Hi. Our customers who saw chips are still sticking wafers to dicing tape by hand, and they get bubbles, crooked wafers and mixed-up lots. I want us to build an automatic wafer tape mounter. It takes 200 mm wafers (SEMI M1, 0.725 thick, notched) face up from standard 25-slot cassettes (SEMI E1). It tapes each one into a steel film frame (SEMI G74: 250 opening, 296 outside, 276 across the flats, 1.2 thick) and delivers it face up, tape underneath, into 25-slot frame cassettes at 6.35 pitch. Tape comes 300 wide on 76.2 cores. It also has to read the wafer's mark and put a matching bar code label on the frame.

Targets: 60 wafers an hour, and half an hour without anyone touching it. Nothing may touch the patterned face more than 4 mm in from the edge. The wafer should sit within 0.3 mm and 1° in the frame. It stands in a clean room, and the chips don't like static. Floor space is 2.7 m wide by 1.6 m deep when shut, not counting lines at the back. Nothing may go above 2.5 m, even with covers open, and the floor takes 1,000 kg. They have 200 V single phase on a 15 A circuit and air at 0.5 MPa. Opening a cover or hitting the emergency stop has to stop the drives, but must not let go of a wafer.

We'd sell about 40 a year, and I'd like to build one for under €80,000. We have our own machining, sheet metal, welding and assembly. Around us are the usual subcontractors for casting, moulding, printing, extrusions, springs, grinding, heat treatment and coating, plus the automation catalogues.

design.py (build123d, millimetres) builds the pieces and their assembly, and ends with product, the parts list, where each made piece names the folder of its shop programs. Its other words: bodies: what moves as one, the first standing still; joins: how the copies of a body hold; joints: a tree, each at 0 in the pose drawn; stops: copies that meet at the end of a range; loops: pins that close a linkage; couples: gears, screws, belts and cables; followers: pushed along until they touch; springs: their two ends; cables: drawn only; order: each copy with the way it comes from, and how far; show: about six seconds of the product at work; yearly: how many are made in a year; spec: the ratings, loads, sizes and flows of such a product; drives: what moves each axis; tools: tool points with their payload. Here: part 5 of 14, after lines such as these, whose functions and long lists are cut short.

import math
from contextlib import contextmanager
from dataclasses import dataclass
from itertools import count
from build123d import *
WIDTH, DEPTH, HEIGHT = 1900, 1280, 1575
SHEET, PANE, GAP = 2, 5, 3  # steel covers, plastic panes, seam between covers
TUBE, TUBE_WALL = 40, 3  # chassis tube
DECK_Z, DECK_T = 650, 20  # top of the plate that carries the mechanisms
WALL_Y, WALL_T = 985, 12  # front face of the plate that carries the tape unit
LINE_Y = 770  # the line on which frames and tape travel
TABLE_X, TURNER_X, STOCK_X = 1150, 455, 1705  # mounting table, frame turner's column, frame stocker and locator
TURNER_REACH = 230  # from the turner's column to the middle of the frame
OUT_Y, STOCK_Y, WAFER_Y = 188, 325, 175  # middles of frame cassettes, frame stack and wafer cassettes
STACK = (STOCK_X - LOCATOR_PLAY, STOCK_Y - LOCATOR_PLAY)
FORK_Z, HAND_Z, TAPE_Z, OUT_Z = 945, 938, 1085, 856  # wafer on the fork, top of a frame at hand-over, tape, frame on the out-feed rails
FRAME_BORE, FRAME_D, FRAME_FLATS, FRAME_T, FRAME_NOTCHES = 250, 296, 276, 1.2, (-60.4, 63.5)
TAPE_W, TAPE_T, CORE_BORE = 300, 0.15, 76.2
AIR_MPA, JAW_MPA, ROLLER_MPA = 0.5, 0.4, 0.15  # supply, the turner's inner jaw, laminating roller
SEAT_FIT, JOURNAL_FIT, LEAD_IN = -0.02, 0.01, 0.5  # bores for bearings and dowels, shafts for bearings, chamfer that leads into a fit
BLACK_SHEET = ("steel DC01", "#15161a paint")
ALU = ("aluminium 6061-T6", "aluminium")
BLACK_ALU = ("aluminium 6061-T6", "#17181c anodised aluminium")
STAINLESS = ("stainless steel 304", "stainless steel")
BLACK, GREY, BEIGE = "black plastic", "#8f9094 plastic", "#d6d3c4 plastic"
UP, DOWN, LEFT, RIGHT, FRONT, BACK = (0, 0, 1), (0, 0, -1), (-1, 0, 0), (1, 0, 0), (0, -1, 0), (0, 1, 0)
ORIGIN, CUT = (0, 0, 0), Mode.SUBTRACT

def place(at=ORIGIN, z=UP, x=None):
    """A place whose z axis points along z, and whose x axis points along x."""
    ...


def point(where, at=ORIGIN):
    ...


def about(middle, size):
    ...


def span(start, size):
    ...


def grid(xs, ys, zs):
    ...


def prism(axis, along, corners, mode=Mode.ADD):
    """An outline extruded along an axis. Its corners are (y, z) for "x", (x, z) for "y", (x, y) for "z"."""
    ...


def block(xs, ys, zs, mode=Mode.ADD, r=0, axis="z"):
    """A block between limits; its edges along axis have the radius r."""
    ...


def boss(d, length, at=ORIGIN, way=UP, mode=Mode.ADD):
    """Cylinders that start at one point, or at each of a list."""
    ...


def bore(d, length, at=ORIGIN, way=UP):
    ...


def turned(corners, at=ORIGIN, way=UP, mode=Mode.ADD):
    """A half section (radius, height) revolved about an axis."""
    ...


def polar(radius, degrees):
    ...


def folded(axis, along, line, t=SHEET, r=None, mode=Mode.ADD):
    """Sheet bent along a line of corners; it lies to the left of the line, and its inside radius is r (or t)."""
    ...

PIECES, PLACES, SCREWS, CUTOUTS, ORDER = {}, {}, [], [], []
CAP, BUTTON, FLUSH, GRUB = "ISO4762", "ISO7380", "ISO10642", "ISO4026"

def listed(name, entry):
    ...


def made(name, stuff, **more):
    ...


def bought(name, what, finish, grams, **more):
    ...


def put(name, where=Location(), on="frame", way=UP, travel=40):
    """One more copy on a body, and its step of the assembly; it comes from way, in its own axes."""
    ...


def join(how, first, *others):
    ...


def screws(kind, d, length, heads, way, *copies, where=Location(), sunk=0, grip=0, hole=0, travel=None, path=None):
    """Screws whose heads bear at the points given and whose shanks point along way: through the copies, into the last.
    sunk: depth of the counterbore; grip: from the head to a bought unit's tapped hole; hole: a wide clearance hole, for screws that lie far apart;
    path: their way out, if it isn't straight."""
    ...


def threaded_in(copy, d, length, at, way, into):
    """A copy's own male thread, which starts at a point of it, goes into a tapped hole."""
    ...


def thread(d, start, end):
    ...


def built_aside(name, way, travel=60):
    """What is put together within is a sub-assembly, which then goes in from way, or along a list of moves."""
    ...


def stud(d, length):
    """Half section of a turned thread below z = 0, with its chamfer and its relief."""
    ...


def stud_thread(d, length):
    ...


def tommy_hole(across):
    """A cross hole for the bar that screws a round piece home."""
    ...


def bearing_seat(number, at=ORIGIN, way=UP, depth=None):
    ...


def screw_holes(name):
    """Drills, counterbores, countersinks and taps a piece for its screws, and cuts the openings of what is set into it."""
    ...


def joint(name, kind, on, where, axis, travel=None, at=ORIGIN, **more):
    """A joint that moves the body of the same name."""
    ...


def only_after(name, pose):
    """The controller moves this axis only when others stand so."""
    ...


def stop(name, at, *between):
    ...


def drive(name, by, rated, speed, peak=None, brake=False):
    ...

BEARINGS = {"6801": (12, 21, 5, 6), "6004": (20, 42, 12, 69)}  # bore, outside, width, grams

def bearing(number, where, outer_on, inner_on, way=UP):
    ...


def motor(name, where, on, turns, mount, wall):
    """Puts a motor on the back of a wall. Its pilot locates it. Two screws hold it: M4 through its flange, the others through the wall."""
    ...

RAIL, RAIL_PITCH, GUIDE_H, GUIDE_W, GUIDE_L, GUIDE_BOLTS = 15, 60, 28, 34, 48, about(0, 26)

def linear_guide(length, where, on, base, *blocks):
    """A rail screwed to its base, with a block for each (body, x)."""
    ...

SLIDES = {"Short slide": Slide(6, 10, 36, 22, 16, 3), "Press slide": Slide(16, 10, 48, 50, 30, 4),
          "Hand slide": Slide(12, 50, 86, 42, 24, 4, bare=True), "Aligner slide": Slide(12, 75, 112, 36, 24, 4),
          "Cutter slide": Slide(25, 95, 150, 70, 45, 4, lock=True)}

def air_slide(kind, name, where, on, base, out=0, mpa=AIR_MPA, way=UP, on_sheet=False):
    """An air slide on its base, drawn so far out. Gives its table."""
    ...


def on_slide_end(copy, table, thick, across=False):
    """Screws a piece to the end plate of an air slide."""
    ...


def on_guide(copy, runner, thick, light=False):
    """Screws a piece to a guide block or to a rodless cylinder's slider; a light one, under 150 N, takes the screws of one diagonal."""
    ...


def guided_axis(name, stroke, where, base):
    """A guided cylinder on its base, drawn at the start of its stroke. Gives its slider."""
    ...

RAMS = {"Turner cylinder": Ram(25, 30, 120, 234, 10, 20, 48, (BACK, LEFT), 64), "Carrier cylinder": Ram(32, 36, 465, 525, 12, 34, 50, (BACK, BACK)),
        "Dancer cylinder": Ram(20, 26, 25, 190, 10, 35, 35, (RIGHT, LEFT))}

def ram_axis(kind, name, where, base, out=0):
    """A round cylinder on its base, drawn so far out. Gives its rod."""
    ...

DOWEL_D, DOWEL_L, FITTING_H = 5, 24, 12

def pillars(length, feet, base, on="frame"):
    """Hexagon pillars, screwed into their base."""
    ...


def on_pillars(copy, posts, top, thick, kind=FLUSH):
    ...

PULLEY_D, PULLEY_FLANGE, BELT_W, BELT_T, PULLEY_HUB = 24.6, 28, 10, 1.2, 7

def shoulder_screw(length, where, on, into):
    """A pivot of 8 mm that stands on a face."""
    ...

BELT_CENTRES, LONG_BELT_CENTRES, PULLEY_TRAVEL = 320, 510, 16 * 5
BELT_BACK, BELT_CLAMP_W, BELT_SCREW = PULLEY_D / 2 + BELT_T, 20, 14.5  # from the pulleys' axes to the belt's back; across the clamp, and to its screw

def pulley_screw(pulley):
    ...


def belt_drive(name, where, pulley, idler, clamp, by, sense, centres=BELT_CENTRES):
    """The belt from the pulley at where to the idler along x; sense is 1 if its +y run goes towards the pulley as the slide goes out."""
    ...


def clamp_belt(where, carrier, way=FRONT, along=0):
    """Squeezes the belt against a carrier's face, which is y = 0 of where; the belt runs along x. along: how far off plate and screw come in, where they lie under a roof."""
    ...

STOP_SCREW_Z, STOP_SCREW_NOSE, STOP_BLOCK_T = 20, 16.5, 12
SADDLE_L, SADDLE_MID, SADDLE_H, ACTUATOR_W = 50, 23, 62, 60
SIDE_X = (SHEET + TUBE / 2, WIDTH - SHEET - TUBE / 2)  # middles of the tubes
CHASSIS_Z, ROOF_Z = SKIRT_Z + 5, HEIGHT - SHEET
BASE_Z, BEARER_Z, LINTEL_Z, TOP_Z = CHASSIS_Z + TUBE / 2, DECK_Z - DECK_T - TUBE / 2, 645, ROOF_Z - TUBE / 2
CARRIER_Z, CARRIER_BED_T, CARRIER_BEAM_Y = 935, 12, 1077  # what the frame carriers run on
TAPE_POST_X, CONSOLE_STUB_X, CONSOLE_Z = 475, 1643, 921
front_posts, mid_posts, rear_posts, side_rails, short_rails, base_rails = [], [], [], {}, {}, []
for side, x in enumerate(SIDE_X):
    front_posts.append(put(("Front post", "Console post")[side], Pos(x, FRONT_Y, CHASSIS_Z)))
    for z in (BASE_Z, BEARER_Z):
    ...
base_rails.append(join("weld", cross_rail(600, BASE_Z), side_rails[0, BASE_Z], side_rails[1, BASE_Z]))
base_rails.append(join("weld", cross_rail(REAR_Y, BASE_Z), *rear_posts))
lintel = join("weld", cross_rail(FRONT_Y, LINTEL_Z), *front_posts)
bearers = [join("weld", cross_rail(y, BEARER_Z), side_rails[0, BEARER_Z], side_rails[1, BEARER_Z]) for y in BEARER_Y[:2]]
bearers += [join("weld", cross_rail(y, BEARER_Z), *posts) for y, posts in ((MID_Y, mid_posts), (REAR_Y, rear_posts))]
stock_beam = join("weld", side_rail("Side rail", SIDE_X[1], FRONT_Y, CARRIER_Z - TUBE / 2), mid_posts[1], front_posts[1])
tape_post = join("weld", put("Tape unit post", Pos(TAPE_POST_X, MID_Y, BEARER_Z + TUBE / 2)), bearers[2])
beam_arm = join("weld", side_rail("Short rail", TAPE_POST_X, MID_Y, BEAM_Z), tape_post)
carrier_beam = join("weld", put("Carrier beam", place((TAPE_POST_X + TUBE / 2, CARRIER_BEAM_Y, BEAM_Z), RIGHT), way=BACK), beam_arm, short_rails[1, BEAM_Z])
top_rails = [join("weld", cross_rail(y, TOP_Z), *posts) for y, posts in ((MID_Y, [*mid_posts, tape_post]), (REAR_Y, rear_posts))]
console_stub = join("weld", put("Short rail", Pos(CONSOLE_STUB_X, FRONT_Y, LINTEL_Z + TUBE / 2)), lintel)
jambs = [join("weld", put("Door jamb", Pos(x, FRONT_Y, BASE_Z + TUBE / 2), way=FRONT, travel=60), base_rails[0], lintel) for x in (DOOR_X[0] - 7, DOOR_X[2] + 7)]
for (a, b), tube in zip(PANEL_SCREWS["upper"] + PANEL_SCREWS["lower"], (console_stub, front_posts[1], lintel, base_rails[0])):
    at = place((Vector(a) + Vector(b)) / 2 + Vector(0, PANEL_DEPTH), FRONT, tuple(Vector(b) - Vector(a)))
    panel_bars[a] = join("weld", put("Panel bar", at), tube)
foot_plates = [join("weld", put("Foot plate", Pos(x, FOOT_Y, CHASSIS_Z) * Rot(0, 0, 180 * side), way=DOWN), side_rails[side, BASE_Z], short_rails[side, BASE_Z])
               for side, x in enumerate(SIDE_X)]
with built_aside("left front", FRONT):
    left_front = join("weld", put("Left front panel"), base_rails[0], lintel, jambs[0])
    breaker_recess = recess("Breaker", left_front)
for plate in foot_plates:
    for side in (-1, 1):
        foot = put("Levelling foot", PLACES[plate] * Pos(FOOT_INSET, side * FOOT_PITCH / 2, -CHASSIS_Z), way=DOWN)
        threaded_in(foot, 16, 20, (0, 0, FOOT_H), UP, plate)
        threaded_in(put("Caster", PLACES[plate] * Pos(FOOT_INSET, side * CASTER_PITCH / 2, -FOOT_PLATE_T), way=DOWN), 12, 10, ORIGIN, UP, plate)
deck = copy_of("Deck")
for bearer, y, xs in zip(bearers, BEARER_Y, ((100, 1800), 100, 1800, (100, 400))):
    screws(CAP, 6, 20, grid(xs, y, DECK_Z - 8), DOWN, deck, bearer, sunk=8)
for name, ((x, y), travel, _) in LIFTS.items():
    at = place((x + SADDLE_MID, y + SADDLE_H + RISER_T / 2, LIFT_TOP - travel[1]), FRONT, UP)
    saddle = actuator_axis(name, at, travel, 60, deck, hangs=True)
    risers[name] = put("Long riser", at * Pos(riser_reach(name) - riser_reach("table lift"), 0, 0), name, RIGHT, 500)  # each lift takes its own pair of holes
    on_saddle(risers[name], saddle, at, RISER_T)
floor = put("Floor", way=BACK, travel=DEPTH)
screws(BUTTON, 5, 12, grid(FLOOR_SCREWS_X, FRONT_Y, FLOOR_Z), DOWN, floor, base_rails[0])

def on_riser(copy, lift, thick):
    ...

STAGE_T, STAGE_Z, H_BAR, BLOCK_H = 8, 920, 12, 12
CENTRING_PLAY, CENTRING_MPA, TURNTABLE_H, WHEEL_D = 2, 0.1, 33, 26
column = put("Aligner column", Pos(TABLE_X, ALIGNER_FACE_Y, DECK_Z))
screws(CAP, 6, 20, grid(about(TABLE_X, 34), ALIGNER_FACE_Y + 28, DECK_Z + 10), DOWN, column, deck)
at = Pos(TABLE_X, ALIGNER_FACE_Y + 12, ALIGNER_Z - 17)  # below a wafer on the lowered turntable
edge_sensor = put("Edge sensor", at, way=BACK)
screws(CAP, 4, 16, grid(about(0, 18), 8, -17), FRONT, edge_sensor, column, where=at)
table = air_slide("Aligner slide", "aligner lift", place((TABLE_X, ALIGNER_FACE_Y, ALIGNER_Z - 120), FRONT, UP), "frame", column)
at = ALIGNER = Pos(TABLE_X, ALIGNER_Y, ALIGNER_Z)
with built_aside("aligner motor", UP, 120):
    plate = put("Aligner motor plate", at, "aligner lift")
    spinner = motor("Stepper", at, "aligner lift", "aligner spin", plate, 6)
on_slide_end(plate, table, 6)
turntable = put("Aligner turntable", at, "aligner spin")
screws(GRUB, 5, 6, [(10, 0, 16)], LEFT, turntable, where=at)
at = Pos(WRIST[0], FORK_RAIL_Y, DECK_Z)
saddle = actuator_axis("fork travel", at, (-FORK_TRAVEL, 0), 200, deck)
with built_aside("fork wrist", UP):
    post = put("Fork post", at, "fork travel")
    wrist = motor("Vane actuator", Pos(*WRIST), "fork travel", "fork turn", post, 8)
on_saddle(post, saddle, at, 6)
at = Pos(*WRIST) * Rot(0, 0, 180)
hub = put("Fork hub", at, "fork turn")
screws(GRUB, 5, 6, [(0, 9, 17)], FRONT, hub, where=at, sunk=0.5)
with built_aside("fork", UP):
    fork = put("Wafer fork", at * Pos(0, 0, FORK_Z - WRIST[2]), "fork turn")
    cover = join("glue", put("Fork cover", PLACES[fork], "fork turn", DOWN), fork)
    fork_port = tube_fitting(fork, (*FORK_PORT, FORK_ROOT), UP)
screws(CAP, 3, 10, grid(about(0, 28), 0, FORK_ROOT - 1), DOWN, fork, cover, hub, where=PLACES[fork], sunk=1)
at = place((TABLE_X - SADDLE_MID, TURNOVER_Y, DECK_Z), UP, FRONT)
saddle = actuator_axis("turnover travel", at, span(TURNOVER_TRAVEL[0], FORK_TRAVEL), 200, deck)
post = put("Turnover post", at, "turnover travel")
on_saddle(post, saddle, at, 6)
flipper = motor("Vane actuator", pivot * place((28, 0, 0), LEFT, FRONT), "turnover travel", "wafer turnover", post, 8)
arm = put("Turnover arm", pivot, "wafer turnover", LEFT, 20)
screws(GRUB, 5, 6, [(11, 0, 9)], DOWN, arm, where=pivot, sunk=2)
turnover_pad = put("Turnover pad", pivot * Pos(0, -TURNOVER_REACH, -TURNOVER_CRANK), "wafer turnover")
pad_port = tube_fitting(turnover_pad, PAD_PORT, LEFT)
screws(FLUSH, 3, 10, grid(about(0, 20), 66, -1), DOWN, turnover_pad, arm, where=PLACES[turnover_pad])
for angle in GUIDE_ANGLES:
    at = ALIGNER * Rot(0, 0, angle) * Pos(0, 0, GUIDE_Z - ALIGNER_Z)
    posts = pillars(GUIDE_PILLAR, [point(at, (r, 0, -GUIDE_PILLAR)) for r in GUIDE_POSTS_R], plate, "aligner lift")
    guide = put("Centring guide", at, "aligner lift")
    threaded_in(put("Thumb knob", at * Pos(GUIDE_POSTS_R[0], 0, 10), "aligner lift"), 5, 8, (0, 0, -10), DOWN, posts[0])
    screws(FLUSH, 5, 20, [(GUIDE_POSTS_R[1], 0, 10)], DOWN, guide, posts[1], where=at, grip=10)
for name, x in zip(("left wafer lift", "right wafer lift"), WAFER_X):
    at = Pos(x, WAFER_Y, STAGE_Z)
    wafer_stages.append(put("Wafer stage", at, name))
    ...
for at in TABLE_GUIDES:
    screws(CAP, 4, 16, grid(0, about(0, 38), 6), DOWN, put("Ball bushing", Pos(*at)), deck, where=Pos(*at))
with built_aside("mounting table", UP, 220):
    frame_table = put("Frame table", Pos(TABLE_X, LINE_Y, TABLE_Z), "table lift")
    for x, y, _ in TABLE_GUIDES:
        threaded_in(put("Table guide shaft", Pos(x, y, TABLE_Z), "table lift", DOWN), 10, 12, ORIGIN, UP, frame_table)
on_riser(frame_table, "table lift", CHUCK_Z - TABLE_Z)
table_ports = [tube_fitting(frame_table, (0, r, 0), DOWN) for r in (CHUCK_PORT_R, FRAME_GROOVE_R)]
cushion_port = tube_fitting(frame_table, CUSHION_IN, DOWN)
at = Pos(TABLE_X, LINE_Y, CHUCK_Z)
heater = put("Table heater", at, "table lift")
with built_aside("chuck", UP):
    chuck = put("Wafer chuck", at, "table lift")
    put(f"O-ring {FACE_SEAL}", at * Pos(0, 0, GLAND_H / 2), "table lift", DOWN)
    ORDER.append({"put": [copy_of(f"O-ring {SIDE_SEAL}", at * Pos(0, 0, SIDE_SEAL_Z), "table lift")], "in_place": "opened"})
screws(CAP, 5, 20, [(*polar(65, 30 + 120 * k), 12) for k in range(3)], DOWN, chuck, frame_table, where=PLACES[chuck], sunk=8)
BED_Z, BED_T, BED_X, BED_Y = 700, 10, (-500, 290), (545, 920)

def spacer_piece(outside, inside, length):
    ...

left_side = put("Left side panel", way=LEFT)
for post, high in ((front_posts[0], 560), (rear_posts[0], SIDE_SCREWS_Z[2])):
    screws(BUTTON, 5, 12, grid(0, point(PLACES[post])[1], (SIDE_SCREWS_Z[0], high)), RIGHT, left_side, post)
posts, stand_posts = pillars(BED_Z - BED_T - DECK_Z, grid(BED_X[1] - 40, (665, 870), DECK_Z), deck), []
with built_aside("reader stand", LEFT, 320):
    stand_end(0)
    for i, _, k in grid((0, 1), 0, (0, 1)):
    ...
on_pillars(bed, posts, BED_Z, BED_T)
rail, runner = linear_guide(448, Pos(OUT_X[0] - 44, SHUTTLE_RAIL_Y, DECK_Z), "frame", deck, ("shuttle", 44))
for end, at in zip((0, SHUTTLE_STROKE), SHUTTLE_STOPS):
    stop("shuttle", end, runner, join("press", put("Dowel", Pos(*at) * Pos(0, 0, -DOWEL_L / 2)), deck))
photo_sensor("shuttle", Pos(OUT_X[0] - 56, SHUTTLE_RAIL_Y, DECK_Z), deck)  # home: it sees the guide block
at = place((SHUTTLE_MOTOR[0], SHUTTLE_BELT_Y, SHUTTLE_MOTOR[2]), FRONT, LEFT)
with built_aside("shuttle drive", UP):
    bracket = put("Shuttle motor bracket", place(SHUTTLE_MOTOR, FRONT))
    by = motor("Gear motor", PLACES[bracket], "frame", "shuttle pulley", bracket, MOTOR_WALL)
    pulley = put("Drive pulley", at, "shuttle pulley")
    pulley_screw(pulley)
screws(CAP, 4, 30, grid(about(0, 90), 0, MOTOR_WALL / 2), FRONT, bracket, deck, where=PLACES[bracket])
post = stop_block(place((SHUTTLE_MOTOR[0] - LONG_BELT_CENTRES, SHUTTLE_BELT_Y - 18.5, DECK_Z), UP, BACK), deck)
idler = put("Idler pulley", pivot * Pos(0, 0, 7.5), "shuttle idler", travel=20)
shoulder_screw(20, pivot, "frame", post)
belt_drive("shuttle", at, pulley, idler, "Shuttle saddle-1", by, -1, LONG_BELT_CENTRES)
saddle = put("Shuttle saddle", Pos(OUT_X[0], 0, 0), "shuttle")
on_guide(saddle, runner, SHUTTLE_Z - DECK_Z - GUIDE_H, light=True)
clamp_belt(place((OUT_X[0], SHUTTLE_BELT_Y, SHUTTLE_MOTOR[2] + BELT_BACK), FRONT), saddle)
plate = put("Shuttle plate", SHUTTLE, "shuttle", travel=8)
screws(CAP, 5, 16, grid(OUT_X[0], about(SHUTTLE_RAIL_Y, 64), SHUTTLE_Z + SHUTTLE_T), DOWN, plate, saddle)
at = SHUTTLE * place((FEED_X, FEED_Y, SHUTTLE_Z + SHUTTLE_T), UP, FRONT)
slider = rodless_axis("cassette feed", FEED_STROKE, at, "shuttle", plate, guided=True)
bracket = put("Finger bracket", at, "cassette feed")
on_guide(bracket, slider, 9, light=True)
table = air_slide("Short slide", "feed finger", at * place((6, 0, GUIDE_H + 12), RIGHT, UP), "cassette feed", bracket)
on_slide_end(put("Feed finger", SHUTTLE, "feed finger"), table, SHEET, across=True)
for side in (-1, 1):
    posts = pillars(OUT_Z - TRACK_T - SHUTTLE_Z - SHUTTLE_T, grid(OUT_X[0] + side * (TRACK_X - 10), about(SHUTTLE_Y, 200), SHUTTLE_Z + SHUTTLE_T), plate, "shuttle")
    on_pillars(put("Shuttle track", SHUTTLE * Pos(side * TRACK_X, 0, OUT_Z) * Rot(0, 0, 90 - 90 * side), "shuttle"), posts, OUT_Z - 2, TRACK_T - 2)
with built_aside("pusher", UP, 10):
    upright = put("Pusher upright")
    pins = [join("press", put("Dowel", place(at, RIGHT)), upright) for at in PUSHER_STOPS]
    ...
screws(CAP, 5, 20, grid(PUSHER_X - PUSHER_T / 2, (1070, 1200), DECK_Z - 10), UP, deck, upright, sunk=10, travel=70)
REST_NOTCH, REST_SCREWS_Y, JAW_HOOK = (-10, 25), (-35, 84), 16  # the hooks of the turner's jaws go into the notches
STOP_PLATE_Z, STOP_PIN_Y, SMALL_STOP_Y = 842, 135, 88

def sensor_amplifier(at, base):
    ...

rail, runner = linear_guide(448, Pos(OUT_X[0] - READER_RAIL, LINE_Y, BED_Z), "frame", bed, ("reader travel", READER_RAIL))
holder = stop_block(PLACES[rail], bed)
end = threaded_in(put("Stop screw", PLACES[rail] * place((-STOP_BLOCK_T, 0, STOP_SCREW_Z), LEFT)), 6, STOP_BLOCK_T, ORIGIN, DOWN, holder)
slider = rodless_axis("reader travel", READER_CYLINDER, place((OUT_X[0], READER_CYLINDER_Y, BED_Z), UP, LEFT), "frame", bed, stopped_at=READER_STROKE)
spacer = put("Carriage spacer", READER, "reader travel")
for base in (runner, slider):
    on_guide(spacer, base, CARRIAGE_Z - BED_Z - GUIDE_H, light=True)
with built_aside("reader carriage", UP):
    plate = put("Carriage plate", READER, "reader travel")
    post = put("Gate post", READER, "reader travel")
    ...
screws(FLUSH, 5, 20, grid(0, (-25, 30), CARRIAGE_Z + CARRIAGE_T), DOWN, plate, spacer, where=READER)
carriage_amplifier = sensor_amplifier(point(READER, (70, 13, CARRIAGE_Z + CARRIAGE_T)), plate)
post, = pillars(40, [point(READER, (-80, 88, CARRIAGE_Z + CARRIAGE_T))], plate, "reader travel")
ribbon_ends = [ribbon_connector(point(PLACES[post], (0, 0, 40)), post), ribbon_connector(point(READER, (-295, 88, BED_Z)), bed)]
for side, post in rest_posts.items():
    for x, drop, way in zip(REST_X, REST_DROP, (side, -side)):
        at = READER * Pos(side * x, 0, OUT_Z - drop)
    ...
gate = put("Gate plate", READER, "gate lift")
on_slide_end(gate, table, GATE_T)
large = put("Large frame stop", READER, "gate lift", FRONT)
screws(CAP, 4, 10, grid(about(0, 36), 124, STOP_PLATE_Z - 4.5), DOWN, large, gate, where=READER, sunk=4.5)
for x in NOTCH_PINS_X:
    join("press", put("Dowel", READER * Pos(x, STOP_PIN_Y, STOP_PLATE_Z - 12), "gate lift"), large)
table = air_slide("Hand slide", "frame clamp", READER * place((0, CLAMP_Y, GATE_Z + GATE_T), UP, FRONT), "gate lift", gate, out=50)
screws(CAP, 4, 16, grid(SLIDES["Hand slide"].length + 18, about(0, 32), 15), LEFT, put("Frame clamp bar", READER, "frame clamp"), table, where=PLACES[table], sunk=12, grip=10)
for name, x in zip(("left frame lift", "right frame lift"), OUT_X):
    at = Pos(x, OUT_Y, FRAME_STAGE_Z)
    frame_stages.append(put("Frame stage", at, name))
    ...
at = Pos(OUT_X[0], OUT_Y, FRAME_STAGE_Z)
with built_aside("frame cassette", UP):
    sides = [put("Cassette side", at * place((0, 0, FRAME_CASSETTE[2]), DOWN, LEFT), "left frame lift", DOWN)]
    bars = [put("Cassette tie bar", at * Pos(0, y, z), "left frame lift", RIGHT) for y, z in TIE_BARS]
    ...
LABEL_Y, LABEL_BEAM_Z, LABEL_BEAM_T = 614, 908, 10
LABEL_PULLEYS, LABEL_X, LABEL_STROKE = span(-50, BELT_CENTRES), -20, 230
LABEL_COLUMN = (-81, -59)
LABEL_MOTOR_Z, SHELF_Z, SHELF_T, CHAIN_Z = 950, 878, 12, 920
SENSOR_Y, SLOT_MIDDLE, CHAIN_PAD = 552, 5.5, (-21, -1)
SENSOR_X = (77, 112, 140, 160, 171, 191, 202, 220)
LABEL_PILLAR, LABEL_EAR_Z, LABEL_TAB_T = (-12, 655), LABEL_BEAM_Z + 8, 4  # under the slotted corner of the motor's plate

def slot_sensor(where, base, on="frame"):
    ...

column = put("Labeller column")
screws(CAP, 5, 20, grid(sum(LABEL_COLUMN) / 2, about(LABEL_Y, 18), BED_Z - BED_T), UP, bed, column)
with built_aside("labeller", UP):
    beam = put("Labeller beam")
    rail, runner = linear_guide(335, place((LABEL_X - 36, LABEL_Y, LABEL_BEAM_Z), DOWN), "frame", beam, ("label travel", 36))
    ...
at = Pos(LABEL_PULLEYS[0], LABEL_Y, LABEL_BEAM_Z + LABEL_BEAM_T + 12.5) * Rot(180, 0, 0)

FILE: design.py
idler = put("Idler pulley", at * Pos(BELT_CENTRES, 0, 0), "label travel idler", DOWN)
shoulder_screw(20, Pos(LABEL_PULLEYS[1], LABEL_Y, LABEL_BEAM_Z + LABEL_BEAM_T), "frame", beam)
posts = pillars(LABEL_MOTOR_Z - LABEL_TAB_T - LABEL_EAR_Z, [(*LABEL_PILLAR, LABEL_EAR_Z)], beam)
bracket = put("Labeller motor bracket")
screws(CAP, 5, 16, [(*LABEL_PILLAR, LABEL_MOTOR_Z)], DOWN, bracket, *posts, grip=LABEL_TAB_T)
screws(CAP, 4, 30, grid(LABEL_COLUMN[0] + 7, about(LABEL_Y, 18), LABEL_MOTOR_Z - 20), DOWN, bracket, beam, column, sunk=20)
pulley = put("Drive pulley", at, "label travel pulley", FRONT)
by = motor("Gear motor", place((LABEL_PULLEYS[0], LABEL_Y, LABEL_MOTOR_Z), DOWN), "frame", "label travel pulley", bracket, 8)
pulley_screw(pulley)
belt_drive("label travel", at, pulley, idler, carriage, by, -1)
clamp_belt(place((LABEL_X, LABEL_Y - BELT_BACK, point(at)[2] - BELT_W - 1), UP, LEFT), carriage, along=-80)
joint("label travel", "slide", "frame", PLACES[runner], RIGHT, (0, LABEL_STROKE), (0, 0, RAIL / 2))
posts = pillars(SHELF_Z - BED_Z, grid(-28, (537, 555), BED_Z), bed)
sensor_shelf = put("Sensor shelf", Pos(0, 0, SHELF_Z), way=FRONT)
on_pillars(sensor_shelf, posts, SHELF_Z + SHELF_T, SHELF_T, CAP)
for x in SENSOR_X:
    slot_sensor(Pos(x, SENSOR_Y, SHELF_Z + SHELF_T), sensor_shelf)
slot_sensor(Pos(-224, LINE_Y + 48, BED_Z) * Rot(0, 0, -90), bed)
chain = put("Cable chain", Pos(CHAIN_PAD[0] - 1, 547.5, CHAIN_Z))
screws(BUTTON, 5, 12, grid(about(sum(CHAIN_PAD) / 2, 11), 555, CHAIN_Z + 2.5), DOWN, chain, sensor_shelf, sunk=19.5)


# ================================================================ frame stocker and locator
STACK_Z = 818  # leaves room for 100 frames
ROD_OUT, ROD_ALONG = FRAME_FLATS / 2 + 7.4, 47  # a rod near one end of each flat, two against either way of turning
STOCK_RODS = [(side * x, side * y) for x, y in ((ROD_OUT, ROD_ALONG), (ROD_ALONG, ROD_OUT)) for side in (-1, 1)]
LOCATOR_Z, LOCATOR_T = 925, 10
LOCATOR = Pos(STOCK_X, LINE_Y, LOCATOR_Z)
LOCATOR_PUSH = Rot(0, 0, 45) * Pos(-FRAME_D / 2 - 52, 0, 0)  # the slide that pushes the frame against the pins, on the slant


def frame_shape(height):
    with BuildPart() as p:
        with BuildSketch():  # film frame 200
            Circle(FRAME_D / 2)
            Rectangle(FRAME_FLATS, FRAME_FLATS, mode=Mode.INTERSECT)
            Circle(FRAME_BORE / 2, mode=CUT)
            with Locations(*[(x, STOP_PIN_Y) for x in FRAME_NOTCHES]):
                Circle(3, mode=CUT)
        extrude(amount=height)
    return p.part


bought("Film frame", "film frame for 200 mm wafers, SEMI G74", "stainless steel", 160, prop=True)(lambda: frame_shape(FRAME_T))


@made("Stock stage", ALU)
def make_stock_stage():
    with BuildPart() as p:
        boss(FRAME_D - 2, STAGE_T, ORIGIN, DOWN)
        block(about(0, FRAME_FLATS - 2), about(0, FRAME_FLATS - 2), (-STAGE_T, 0), Mode.INTERSECT)
        screw_holes("Stock stage")
    return p.part


@made("Stock guide rod", STAINLESS, threads=stud_thread(8, 14))
def make_stock_guide_rod():
    top = HAND_Z + 12 - DECK_Z
    with BuildPart() as p:
        turned([*stud(8, 14), (7, 0), (7, top - 10), (3, top), (0, top)])
        tommy_hole(14)
    return p.part


@made("Locator plate", BLACK_ALU)
def make_locator_plate():
    with BuildPart() as p:
        block((-165, 150), (-165, 150), (-LOCATOR_T, 0), r=6)
        for y in about(0, 152):  # the frame slides on two ribs
            block(about(0, 270), about(y, 16), (0, round(HAND_Z - FRAME_T - LOCATOR_Z, 1)), r=3)
        bore(130, LOCATOR_T, ORIGIN, DOWN)
        bore(DOWEL_D + SEAT_FIT, LOCATOR_T, LOCATOR_PINS, DOWN)
        screw_holes("Locator plate")
    return p.part


LOCATOR_PINS = grid(about(0, 80), FRAME_FLATS / 2 + 2.5, 0) + grid(FRAME_FLATS / 2 + 2.5, 0, 0)


stage = put("Stock stage", Pos(*STACK, STACK_Z), "stock lift")
on_riser(stage, "stock lift", STAGE_T)
for spot in STOCK_RODS:
    threaded_in(put("Stock guide rod", Pos(*STACK, DECK_Z) * Pos(*spot, 0)), 8, 14, ORIGIN, DOWN, deck)
join("rests", put("Film frame", PLACES[stage], "stock lift", travel=140), stage)
posts = pillars(LOCATOR_Z - LOCATOR_T - DECK_Z, [(STOCK_X + x, LINE_Y + y, DECK_Z) for x, y in ((-135, 0), (120, -125), (120, 125))], deck)
plate = put("Locator plate", LOCATOR)
on_pillars(plate, posts, LOCATOR_Z, LOCATOR_T)
for at in LOCATOR_PINS:
    join("press", put("Dowel", LOCATOR * Pos(*at) * Pos(0, 0, -8)), plate)
air_slide("Short slide", "frame locator", LOCATOR * LOCATOR_PUSH, "frame", plate)
join("rests", put("Film frame", Pos(TABLE_X, LINE_Y, HAND_Z - FRAME_T), "table lift"), frame_table)

# ================================================================ three frame carriers with suction hands
CUP_SPOTS, SMALL_CUP_SPOTS = grid(about(0, 208), about(0, 188), 0), grid(about(0, 160), about(0, 146), 0)  # on film frames 200 and 150, outside the tape
STAR_Z, STAR_T, TAIL_W, HAND_RISE = 1012, 5, 40, SLIDES["Hand slide"].stroke
HAND_CRANK = 35  # each carriage stands so far outward of its hand, so that both hands reach the table from one line
CARRIER_Y, CARRIER_BED_Y, CARRIER_RAM = 1056, (1040, 1125), (816, 1100, 985)
CARRIER_FACE = -30  # of a carriage, from the middle of its guide
STOCK_CARRIER = (1873, 198)  # x of its cylinder, and how far it runs behind its hand
UNLOAD_X = TURNER_X + TURNER_REACH
HAND_SLIDE_Z = STAR_Z + STAR_T + SLIDES["Hand slide"].length + 8 - CARRIER_Z


@made("Carrier bed", BLACK_ALU)
def make_carrier_bed():
    with BuildPart() as p:
        block((610, 1820), CARRIER_BED_Y, span(CARRIER_Z, -CARRIER_BED_T), r=4)
        screw_holes("Carrier bed")
    return p.part


@made("Hand carriage", BLACK_ALU)
def make_hand_carriage():
    with BuildPart() as p:
        prism("x", about(0, 54), [(CARRIER_FACE, GUIDE_H), (22, GUIDE_H), (22, GUIDE_H + 10), (CARRIER_FACE + 10, GUIDE_H + 10, 2), (CARRIER_FACE + 10, HAND_SLIDE_Z), (CARRIER_FACE, HAND_SLIDE_Z)])
        screw_holes("Hand carriage")
    return p.part


@made("Carrier link", BLACK_ALU)
def make_carrier_link():
    lug, y = CARRIER_RAM[0] + RAMS["Carrier cylinder"].rod_out - UNLOAD_X + HAND_CRANK, CARRIER_RAM[1] - CARRIER_Y
    with BuildPart() as p:
        prism("z", span(GUIDE_H + 10, 22), [(-27, -9), (lug + 18, -9), (lug + 18, y + 12), (lug, y + 12), (lug, 9, 6.5), (-27, 9)])
        screw_holes("Carrier link")
    return p.part


def star_piece(name, tail):
    """Four arms for the cups, and between the rear ones the tail that the lift holds."""
    x, y, _ = CUP_SPOTS[-1]
    half = [(x - 2, -y - 22, 12), (x + 22, 4 - y, 12), (45, 0, 25), (x + 22, y - 4, 12), (x - 2, y + 22, 12), (TAIL_W / 2, 56, 10)]
    with BuildPart() as p:
        prism("z", about(0, STAR_T), [(0, -42, 25), *half, *tail, *[(-u, v, r) for u, v, r in half[::-1]]])
        screw_holes(name)
    return p.part


@made("Suction star", STAINLESS)
def make_suction_star():
    (left, right), end = about(-HAND_CRANK, TAIL_W), CARRIER_Y + CARRIER_FACE - 1 - LINE_Y
    return star_piece("Suction star", [(TAIL_W / 2, 160, 20), (right, 225, 20), (right, end, 3), (left, end, 3), (left, 205, 20), (-TAIL_W / 2, 140, 20)])


@made("Stock star", STAINLESS)
def make_stock_star():
    end, (near, far) = STOCK_CARRIER[0] + CARRIER_FACE - 1 - STACK[0], about(STOCK_CARRIER[1], TAIL_W)
    return star_piece("Stock star", [(TAIL_W / 2, 120, 15), (88, near, 20), (end, near, 3), (end, far, 3), (72, far, 20), (-TAIL_W / 2, 138, 20)])


@bought("Suction cup", "conductive suction cup 10 on a sprung stem M5, tee for tube 4", "stainless steel", 9, threads=[thread(5, ORIGIN, (0, 0, STAR_T))])
def make_suction_cup():
    low = HAND_Z + HAND_RISE - STAR_Z
    with BuildPart() as p:
        turned([(0.8, low + 3), (4.4, low), (5, low), (3, low + 5), (3, -6), (4.5, -6), (4.5, 0), (2.5, 0), (2.5, STAR_T), (2, STAR_T), (2, 26), (0.8, 26)])
    return p.part


HANDS = {}


def suction_hand(word, at, runner, middle, star_name="Suction star", turned_over=False, cups=CUP_SPOTS):
    """Carriage, lift and star on a runner. Gives the carriage and the star."""
    name, lift, HANDS[word] = f"{word} carrier", f"{word} hand", Pos(*middle, STAR_Z)
    with built_aside(lift, [(0, 0, 200), (0, -DEPTH, 0)]):
        carriage = put("Hand carriage", at, name)
        table = air_slide("Hand slide", lift, at * place((0, CARRIER_FACE, HAND_SLIDE_Z), FRONT, DOWN), name, carriage)
        star = put(star_name, HANDS[word] * Pos(0, 0, STAR_T / 2) * Rot(0, 180 * turned_over, 0), lift, UP if turned_over else DOWN)
        on_slide_end(star, table, STAR_T)
        for spot in cups:
            threaded_in(put("Suction cup", HANDS[word] * Pos(*spot), lift, DOWN), 5, STAR_T, ORIGIN, UP, star)
    screws(CAP, 4, 16, [(c, c, GUIDE_H + 10) for c in GUIDE_BOLTS], DOWN, carriage, runner, where=PLACES[runner], grip=10)
    return carriage, star


carrier_bed = put("Carrier bed")
screws(CAP, 6, 20, grid((760, 1250, 1775), CARRIER_BEAM_Y, CARRIER_Z - 7), DOWN, carrier_bed, carrier_beam, sunk=7)
rail, runner = linear_guide(525, Pos(UNLOAD_X - HAND_CRANK - 30, CARRIER_Y, CARRIER_Z), "frame", carrier_bed, ("unload carrier", 30))
rod = ram_axis("Carrier cylinder", "unload carrier", place(CARRIER_RAM, RIGHT), carrier_bed)
carriage, unload_star = suction_hand("unload", PLACES[runner], runner, (UNLOAD_X, LINE_Y), cups=CUP_SPOTS + SMALL_CUP_SPOTS)
carrier_link = put("Carrier link", PLACES[carriage], "unload carrier", RIGHT, 15)
threaded_in(rod, 8, 10, (0, 0, RAMS["Carrier cylinder"].rod_out), UP, carrier_link)
screws(CAP, 4, 16, grid(about(0, 42), 0, GUIDE_H + 18), DOWN, carrier_link, carriage, where=PLACES[carriage], sunk=14)
at = Pos(STOCK_X + HAND_CRANK, CARRIER_Y, CARRIER_Z)
slider = guided_axis("load carrier", STOCK_X - TABLE_X, at * Rot(0, 0, 180), carrier_bed)
_, load_star = suction_hand("load", at, slider, (STOCK_X, LINE_Y), turned_over=True)

at = Pos(STOCK_CARRIER[0], STACK[1] + STOCK_CARRIER[1], CARRIER_Z)
slider = guided_axis("stock carrier", LINE_Y - STOCK_Y, at * Rot(0, 0, 90), stock_beam)
only_after("stock carrier", {"load carrier": STOCK_X - TABLE_X})
only_after("stock lift", {"load carrier": STOCK_X - TABLE_X, "stock carrier": LINE_Y - STOCK_Y})
suction_hand("stock", at * Rot(0, 0, -90), slider, STACK, "Stock star")


# ================================================================ the plate that carries the frame turner and the tape unit
WALL_LOW, WALL_WAYS_X, WALL_WAY_Z = 1075, (530, 1460, 1825), 1500


@made("Back plate", BLACK_ALU)
def make_back_plate():
    left, right = TAPE_POST_X - TUBE / 2, WIDTH - SHEET - 4
    with BuildPart() as p:
        prism("y", span(WALL_Y, WALL_T), [(left, 700), (530, 700), (530, 1150, 8), (625, 1150, 8), (625, WALL_LOW), (1795, WALL_LOW), (1795, 1130, 8), (right, 1130), (right, ROOF_Z), (left, ROOF_Z)])
        bore(SPINDLE_WAY, WALL_T, (WASTE_ROLL[0], WALL_Y, WASTE_ROLL[1]), BACK)
        bore(DOWEL_D + SEAT_FIT, WALL_T, (TENSION_PIVOT[0] + TENSION_TAIL, WALL_Y, TENSION_PIVOT[1]), BACK)
        bore(40, WALL_T, grid(WALL_WAYS_X, WALL_Y, WALL_WAY_Z), BACK)
        screw_holes("Back plate")
    return p.part


back_plate = put("Back plate", way=FRONT, travel=20)
for tube, spots in ((tape_post, [(TAPE_POST_X, 1170), (TAPE_POST_X, 960)]), (top_rails[0], [(500, TOP_Z), (1300, TOP_Z), (1800, TOP_Z)]), (mid_posts[1], [(SIDE_X[1], 1170)])):
    screws(CAP, 6, 20, [(x, WALL_Y, z) for x, z in spots], BACK, back_plate, tube)

# ================================================================ frame turner: swings the mounted frame to the reader carriage and turns it face up
TURNER_Z, TURNER_SHELF_Z, TURNER_PLATE_T = 925, 800, 12
TURNER_RAIL_X, TURNER_RAM = 490, (486, 937, 896)
# As drawn, at hand-over, air under the main piston holds it up against the stage piston. With that one in, the turner rises to swing and roll; right out, it sets the frame down.
TURNER_RISE = RAMS["Turner cylinder"].stage
JAW_SLIDE_R, TURNER_ARM_Z = 102, -12
JAW_SPARE = 2  # stroke that the inner jaw has left when it presses the frame's flats against the outer one
TURNER = Pos(TURNER_X, LINE_Y, 0)
ROLL_AXIS = Pos(TURNER_X, LINE_Y, TURNER_Z)

STRIKER_X, DAMPER_R = -6, 16  # the actuator's own stops bear its torque; a screw's head on the shaft meets a damper at each end
ION_BAR, ION_BAR_L = (884, 820), 212
APRON_Z, APRON_CORNER, IONISER, RELAYS = 830, (800, 668), (712, 817), (706, 822, DECK_Z)


@made("Turner slide plate", BLACK_ALU)
def make_turner_slide_plate():
    with BuildPart() as p:
        block((440, 520), span(WALL_Y - GUIDE_H, -TURNER_PLATE_T), (TURNER_SHELF_Z - 52, TURNER_SHELF_Z))
        screw_holes("Turner slide plate")
    return p.part


@made("Turner shelf", BLACK_ALU)
def make_turner_shelf():
    rear = WALL_Y - GUIDE_H - LINE_Y
    with BuildPart() as p:
        prism("z", span(TURNER_SHELF_Z, TURNER_PLATE_T), [(-36, -36, 6), (36, -36, 6), (65, 100, 10), (65, rear), (-15, rear), (-36, 100, 10)])
        bore(25.1, TURNER_PLATE_T, (0, 0, TURNER_SHELF_Z))
        screw_holes("Turner shelf")
    return p.part


@made("Turner disc", BLACK_ALU)
def make_turner_disc():
    with BuildPart() as p:
        turned([(5, 813), (15, 813), (15, 824), (50, 824), (50, 832), (5, 832)])
        screw_holes("Turner disc")
    return p.part


@made("Turner head", BLACK_ALU)
def make_turner_head():
    with BuildPart() as p:
        prism("x", about(0, 46), [(-44, 832), (44, 832), (44, 840), (32, 840), (32, 975, 3), (-26, 975, 3), (-26, 840), (-44, 840)])
        block((-23, 11), (-32, -26), (TURNER_Z - 31, 968))  # seat of the dampers
        bore(28, 46, (-23, 0, TURNER_Z), RIGHT)
        bore(41, 28, (-23, 0, TURNER_Z), RIGHT)
        bore(8, 34, (STRIKER_X, 0, 975), DOWN)  # the striker goes in here
        bearing_seat("6004", (23, 0, TURNER_Z), LEFT)
        bore(8, 32, (0, -32, TURNER_Z), BACK)  # for the key of the set screw
        screw_holes("Turner head")
    return p.part


@made("Turner shaft", STAINLESS)
def make_turner_shaft():
    seat = (BEARINGS["6004"][0] + JOURNAL_FIT) / 2
    with BuildPart() as p:
        turned([(5, -15), (seat - LEAD_IN, -15), (seat, LEAD_IN - 15), (seat, 23), (12, 23), (12, 70), (0, 70), (0, 9), (5, 9)], way=RIGHT)
        block((38, 70), about(0, 30), (-15, -8), CUT)
        screw_holes("Turner shaft")
    return p.part


@made("Turner arm", ALU)
def make_turner_arm():
    end = TURNER_REACH + JAW_SLIDE_R + 38
    with BuildPart() as p:
        prism("y", about(0, 40), [(39, TURNER_ARM_Z - 8), (end, TURNER_ARM_Z - 8), (end, TURNER_ARM_Z), (70, TURNER_ARM_Z), (70, -8), (39, -8)])
        screw_holes("Turner arm")
    return p.part


@made("Turner jaw", ("PEI", "#b9851f plastic"))
def make_turner_jaw():
    low, seat = SLIDES["Short slide"].height, HAND_Z - FRAME_T - TURNER_Z - TURNER_ARM_Z
    edge = FRAME_FLATS / 2 - JAW_SLIDE_R
    with BuildPart() as p:
        prism("y", about(0, 66), [(10, low), (edge + 8, low), (edge + 8, seat + 4), (edge - 4, seat + 4), (edge - 4, seat + 2), (edge, seat + 2), (edge, seat), (10, seat)])
        for side in (-1, 1):  # the hook is narrower than the seat
            block((edge - 5, edge + 9), span(side * JAW_HOOK / 2, side * 30), (seat, seat + 5), CUT)
        screw_holes("Turner jaw")
    return p.part


@made("Apron", BLACK_SHEET)
def make_apron():
    (x, y), right, front, rear, low = APRON_CORNER, 905, 530, 975, APRON_Z - 18
    with BuildPart() as p:
        prism("z", span(APRON_Z, -SHEET), [(380, y + 5), (x + 5, y + 5), (x + 5, front), (right, front), (right, rear), (380, rear)])
        folded("x", (380, x - 1), [(y + 5, APRON_Z), (y, APRON_Z), (y, low)])
        folded("y", (front, y - 16), [(x + 5, APRON_Z), (x, APRON_Z), (x, low)])
        block((370, 535), (712, 990), (800, 840), CUT, r=8)
        block(about(577, 14), (762, 865), (800, 840), CUT, r=3)
        block(about(IONISER[0], 100), about(IONISER[1], 92), (800, 840), CUT, r=3)
        screw_holes("Apron")
    return p.part


@bought("Ioniser", "ionising blower 24 V 6 W with grille", BEIGE, 420)
def make_ioniser():
    with BuildPart() as p:
        block(about(0, 122), about(0, 106), (0, 4), r=3)
        block(about(0, 98), about(0, 90), (-45, 0), r=3)
        with BuildSketch(Plane.XY.offset(4)):
            with GridLocations(11, 11, 8, 8):
                Rectangle(9.5, 9.5)
            Circle(42, mode=Mode.INTERSECT)
        extrude(amount=-25, mode=CUT)
        screw_holes("Ioniser")
    return p.part


@bought("Ionising bar", "static eliminator bar 210 with built-in high-voltage supply and guard rails, 24 V 4 W", "#8494a6 paint", 260)
def make_ionising_bar():
    with BuildPart() as p:
        block(about(0, 34), about(0, ION_BAR_L), (2, 28), r=2, axis="y")
        block(about(7, 12), about(0, ION_BAR_L - 16), (20, 28), CUT, r=2)
        with Locations(*[(7, 30 * k, 20) for k in range(-3, 4)]):  # emitters
            Cone(2, 0.3, 6, align=(Align.CENTER, Align.CENTER, Align.MIN))
        for end in (-1, 1):  # end caps with their feet
            block(about(0, 38), span(end * ION_BAR_L / 2, end * 6), (0, 36), r=2)
            block(about(0, 38), span(end * ION_BAR_L / 2, end * 19), (0, 3), r=2)
        boss(4, ION_BAR_L, grid((0, 14), -ION_BAR_L / 2, 32), BACK)
        screw_holes("Ionising bar")
    return p.part


@bought("Relay block", "two plug-in relays, 24 V, 2 changeover contacts, on a screw socket", "#b08a4a plastic", 130)
def make_relay_block():
    with BuildPart() as p:
        block(about(0, 62), about(0, 56), (0, 6), r=2)
        for x in about(0, 36):
            block(about(x, 24), about(0, 54), (6, 20), r=1)
            block(about(x, 21), about(0, 28), (20, 55), r=1.5)
            bore(5, 3, grid(about(x, 12), about(0, 42), 20), DOWN)  # terminal screws
        screw_holes("Relay block")
    return p.part


deck_amplifiers = [sensor_amplifier(at, deck) for at in grid(589, (777, 798, 819), DECK_Z)]
relays = put("Relay block", Pos(*RELAYS))  # for the ioniser's blower and its high voltage
screws(CAP, 4, 16, grid(0, about(0, 36), 6), DOWN, relays, deck, where=PLACES[relays])
rail, runner = linear_guide(178, place((TURNER_RAIL_X, WALL_Y, 692), FRONT, UP), "frame", back_plate, ("turner lift", 82))
rod = ram_axis("Turner cylinder", "turner lift", place(TURNER_RAM, DOWN), back_plate, TURNER_RISE)
turner_shelf = put("Turner shelf", TURNER, "turner lift", DOWN, 12)
threaded_in(rod, 8, 10, (0, 0, RAMS["Turner cylinder"].rod_out), UP, turner_shelf)
plate = put("Turner slide plate", on="turner lift", way=FRONT)
on_guide(plate, runner, TURNER_PLATE_T)
screws(CAP, 6, 20, grid((455, 510), WALL_Y - GUIDE_H - TURNER_PLATE_T / 2, TURNER_SHELF_Z + TURNER_PLATE_T), DOWN, turner_shelf, plate)
swing = motor("Large vane actuator", TURNER * Pos(0, 0, TURNER_SHELF_Z) * Rot(0, 0, 180), "turner lift", "turner swing", turner_shelf, TURNER_PLATE_T)
disc = put("Turner disc", TURNER, "turner swing")
screws(GRUB, 5, 6, [(0, -11, 818.5)], BACK, disc, where=TURNER, sunk=4)
head = put("Turner head", TURNER, "turner swing")
screws(CAP, 5, 16, [(-12, -38, 840), (12, -38, 840), (0, 38, 840)], DOWN, head, disc, where=TURNER)
roll = motor("Large vane actuator", ROLL_AXIS * place((-23, 0, 0), RIGHT, DOWN), "turner swing", "turner roll", head, 46)
rings = bearing("6004", ROLL_AXIS * place((11, 0, 0), RIGHT), "turner swing", "turner roll")
shaft = put("Turner shaft", ROLL_AXIS, "turner roll", RIGHT, 45)
join("press", rings[0], head)
join("press", rings[1], shaft)
screws(GRUB, 5, 6, [(0, -11, 0)], BACK, shaft, where=ROLL_AXIS, travel=35)
screws(CAP, 4, 10, [(STRIKER_X, 0, 15)], DOWN, shaft, where=ROLL_AXIS, travel=50)
striker = SCREWS[-1].copy
for end, z in ((0, DAMPER_R), (180, -DAMPER_R)):
    damper = put("Stop screw", ROLL_AXIS * place((STRIKER_X, -32, z), FRONT), "turner swing")
    stop("turner roll", end, striker, threaded_in(damper, 6, STOP_BLOCK_T + STOP_SCREW_NOSE - 3.5, ORIGIN, DOWN, head))
turner_arm = put("Turner arm", ROLL_AXIS, "turner roll", DOWN, 20)
screws(CAP, 5, 20, grid((46, 62), 0, 3), DOWN, shaft, turner_arm, where=ROLL_AXIS, sunk=10)
for name, turn, spare in (("outer jaw", 0, 0), ("inner jaw", 180, JAW_SPARE)):
    at = ROLL_AXIS * Pos(TURNER_REACH, 0, TURNER_ARM_Z) * Rot(0, 0, turn) * Pos(JAW_SLIDE_R - spare, 0, 0)
    table = air_slide("Short slide", name, at, "turner roll", turner_arm, out=10, mpa=JAW_MPA if spare else AIR_MPA)
    screws(CAP, 3, 10, grid(18, about(0, 12), 20.5), DOWN, put("Turner jaw", PLACES[table], name), table, where=PLACES[table], sunk=4, grip=4.5)
joint("turner swing", "hinge", "turner lift", TURNER, DOWN, (0, 180), (0, 0, TURNER_SHELF_Z - 5))
joint("turner roll", "hinge", "turner swing", ROLL_AXIS, LEFT, (0, 180), (17, 0, 0))
for name, first in (("turner lift", 2), ("turner swing", 3), ("turner roll", 4)):
    only_after(name, dict([("unload carrier", TABLE_X - UNLOAD_X), ("turner lift stage", -TURNER_RISE), ("turner lift", -TURNER_RISE), ("turner swing", 180)][:first]))
drive("turner swing", swing, 3.5, 90)
drive("turner roll", roll, 3.5, 120)
posts = pillars(APRON_Z - SHEET - DECK_Z, [(814, 691, DECK_Z), (610, 890, DECK_Z), (880, 950, DECK_Z)], deck)
with built_aside("apron", [(0, -240, 0), (10, 0, 0), (0, 0, 130), (0, -800, 0)]):
    apron, at = put("Apron"), Pos(*IONISER, APRON_Z)
    screws(BUTTON, 4, 8, grid(about(0, 112), -38, 4), DOWN, put("Ioniser", at, travel=50), apron, where=at)
on_pillars(apron, posts, APRON_Z, SHEET, BUTTON)
ion_bar = put("Ionising bar", Pos(*ION_BAR, APRON_Z))  # the unload hand carries each mount over it
screws(BUTTON, 4, 8, grid(-8, about(0, ION_BAR_L + 25), 3), DOWN, ion_bar, apron, where=PLACES[ion_bar])

# ================================================================ tape unit: supply, laminator, cutter, peeler, dancer and waste winder
# Places are (x, z); round pieces have their origin on the back plate, and their z points to the front.
SUPPLY_ROLL, SUPPLY_D, WASTE_ROLL, WASTE_D, WASTE_DRUM = (1730, 1286), 150, (542, 1349), 104, 67
TAPE_REAR = WALL_Y - LINE_Y - TAPE_W / 2
TAPE_FRONT = TAPE_REAR + TAPE_W
ROLLER_D, ROLLER_L, AXLE_D, AXLE_L = 24, TAPE_W + 10, 16, 377
CLIP_D, CLIP_T, CLIP_GROOVE = 12, 1.3, 1.4  # E-clips of the dancer's post
AXLE_HEAD = span(TAPE_FRONT + 2, 10)
ROLLER_REAR = TAPE_REAR - 5
LAMINATOR_D, LAMINATOR_X, PEELER_X, TAPE_STROKE = 50, 985, 915, 390
LAMINATOR_RAIL_Z, PEELER_RAIL_Z = 1235, 1345
# The work waits WEB_GAP under the web, which meets it only where the roller bears; the roller's slide then has PRESS_SPARE of its stroke left.
WEB_GAP, PRESS_SPARE = 8, 1.5
PRESS_TRAVEL = SLIDES["Press slide"].stroke - PRESS_SPARE
LAMINATOR_Z = TAPE_Z - WEB_GAP + TAPE_T + LAMINATOR_D / 2 + PRESS_TRAVEL
LOW_ROLLER_Z = TAPE_Z + TAPE_T + ROLLER_D / 2
GUIDE_ROLLERS = [(1480, LOW_ROLLER_Z), (870, 1113), (710, 1113)]
# The last guide roller stands on an arm. A spring of 8 N holds it up against the waste, and gives when the winder snatches.
TENSION_PIVOT, TENSION_ARM_T, TENSION_TAIL, TENSION_PLAY = (722, 1086), 12, 22, 5
TENSION_EYE, HOOK_R = tuple(Vector(GUIDE_ROLLERS[2]) - TENSION_PIVOT)[:2], 18
ROLLER_SPRING = {"wire": 1, "outer": 9, "active_coils": 70, "free_length": 87, "fitted_length": 116.6}
YOKE_H, YOKE_SEAT_Y = 45, WALL_Y - SADDLE_H - 12  # a yoke's top above its roller; rear edge of what it hangs on
YOKE_W, YOKE_BACK = 20, 13
PRESS_ARM_H, ROCK_LIP, ROCK_GAP = 55, 30, 0.8  # the laminator's yoke rocks about its middle under a lip of the press arm, and so bears evenly
LIFTING_D = 17  # the waste goes round the peeler's two rollers in an S, which folds it back off the frame
LIFTING_RISE = (ROLLER_D + LIFTING_D) / 2 + 1.5
DANCER_PIVOT, DANCER_ANGLE, DANCER_L = (612, 1393), 20, 220  # the pivot stands clear of a full waste roll
DANCER_PUSH, DANCER_ARM_Y = 88, 35  # where the cylinder's rod meets the rear arm
DANCER_CLIPS = (DANCER_ARM_Y - 4.1 - CLIP_GROOVE, AXLE_L + 8.2)
HANDLE_ROD, HANDLE_SPAN, HANDLE_BEND, HANDLE_LEGS = 5, 54, 16, (10, 20)  # the winder drum's handle; its legs in the drum and out of it
NIP_BEAM, NIP_PIVOT, NIP_L, NIP_ANGLE = (544, 1169), (547, 1117), 100, 10.5
NIP_ROLLER, NIP_EYE = tuple(Vector(NIP_PIVOT) + polar(NIP_L, NIP_ANGLE))[:2], tuple(Vector(NIP_PIVOT) - NIP_BEAM)[:2]
NIP_LINK_W, NIP_LINK_T, CHEEK_T = 24, 6, 8
NIP_LINKS = about(ROLLER_REAR + ROLLER_L / 2, ROLLER_L + 2 + 2 * NIP_LINK_T)  # their outer faces
NIP_CHEEKS = (NIP_LINKS[0] - 0.1, NIP_LINKS[1] + 0.1)
SENSOR_BARS, BAR_SENSOR, BAR_STOP = ((-76, 16, 30), (-9, 0, -60)), 42, 62  # each bar's drop, its tilt and its sensor's; places along a bar
CUT_D, BLADE_D, CUT_Z = 264, WHEEL_D, TAPE_Z + SLIDES["Cutter slide"].stroke  # what lies at CUT_Z in the head comes down to the frame's top
BLADE_SPARE, WHEEL_SQUEEZE = 1.5, 0.3  # the frame pushes the sprung blade back so far, and the press wheel's tyre in
SPIDER_Z, CUTTER_PLATE_Z, CUTTER_FACE_Y = 1260, 1290, 868
SPINDLE_BLOCK, SPINDLE_L, SPINDLE_WAY, SHAFT_END_D = 84, 60, 36, 19
DRUM_FRONT, BRAKE_D, BRAKE_LAND, BRAKE_DISC_T = ROLLER_REAR + ROLLER_L, 74, 2, 8
DRUM_FLANGE = 88  # the roll lies between the drum's flange and the brake disc
NOSE_D, NOSE_FLATS, NOSE = 12, 8, span(DRUM_FRONT + 4, 18)  # the supply axle's end, whose flats keep the brake disc from turning
BRAKE_SPRING = {"wire": 1.8, "outer": 18, "active_coils": 4, "free_length": 31, "fitted_length": 18}  # 70 N: 0.53 N m on the drum, 7 to 12 N in the tape
GRIP_RING, GRIP_CORD, GRIP_RING_Z = 71, 3, 40  # a soft O-ring in the drum holds the core with 2 N m; a hand pushes it on with 55 N
CUTTER = Pos(TABLE_X, LINE_Y, 0)


def on_wall(spot, out=0):
    return place((spot[0], WALL_Y - out, spot[1]), FRONT)


@listed("E-clip", {"bought": f"DIN6799 {CLIP_D}", "finish": "stainless steel"})
def make_e_clip():
    with BuildPart() as p:
        boss(23, CLIP_T)
        bore(CLIP_D, CLIP_T)
        block((0, 12), about(0, 10.2), (0, CLIP_T), CUT)
    return p.part


@made("Roller axle", STAINLESS, threads=stud_thread(10, WALL_T))
def make_roller_axle():
    with BuildPart() as p:
        (neck, end), r = AXLE_HEAD, ROLLER_D / 2
        turned([*stud(10, WALL_T), (AXLE_D / 2, 0), (AXLE_D / 2, neck), (r, neck), (r, end - LEAD_IN), (r - LEAD_IN, end), (5, end), (5, end + 5), (0, end + 5)])
        tommy_hole(AXLE_D)
        screw_holes("Roller axle")
    return p.part


@made("Guide roller", ("PTFE", "white plastic"))
def make_guide_roller():
    return spacer_piece(ROLLER_D, AXLE_D + 0.2, AXLE_HEAD[0] - 0.8)

@made("Tension arm", BLACK_ALU)
def make_tension_arm():
    x, z = TENSION_EYE
    with BuildPart() as p:
        prism("z", (0.1, TENSION_ARM_T + 0.3), [(-8, -10, 6), (TENSION_TAIL + 10, -10, 4), (TENSION_TAIL + 10, 10, 6), (x + 8, z + 11, 8), (x - 15, z + 11, 8)])
        boss(14, 19.8, (0, 0, 0.1))
        bore(8.05, 20)
        bore(DOWEL_D + TENSION_PLAY, 20, (*polar(TENSION_TAIL, -math.degrees(TENSION_PLAY / 2 / TENSION_TAIL)), 0))
        screw_holes("Tension arm")
    return p.part


@made("Roller spring", ("spring steel", "blackened steel"))
def make_roller_spring():
    return spacer_piece(ROLLER_SPRING["outer"], ROLLER_SPRING["outer"] - 2 * ROLLER_SPRING["wire"], ROLLER_SPRING["fitted_length"])


@made("Roller core", ALU)
def make_roller_core():
    with BuildPart() as p:
        boss(ROLLER_D, ROLLER_L)
        bore(18, ROLLER_L)
        bearing_seat("6801")
        bearing_seat("6801", (0, 0, ROLLER_L), DOWN)
    return p.part


@made("Laminating sleeve", ("silicone", "#3b3d40 rubber"))
def make_laminating_sleeve():
    return spacer_piece(LAMINATOR_D, ROLLER_D, ROLLER_L)


@made("Yoke axle", STAINLESS)
def make_yoke_axle():
    seat = (BEARINGS["6801"][0] + JOURNAL_FIT) / 2
    half = [(0, -1), (seat - LEAD_IN, -1), (seat, LEAD_IN - 1), (seat, BEARINGS["6801"][2]), (7, BEARINGS["6801"][2])]
    with BuildPart() as p:
        turned(half + [(r, ROLLER_L - z) for r, z in half[::-1]])
        screw_holes("Yoke axle")
    return p.part
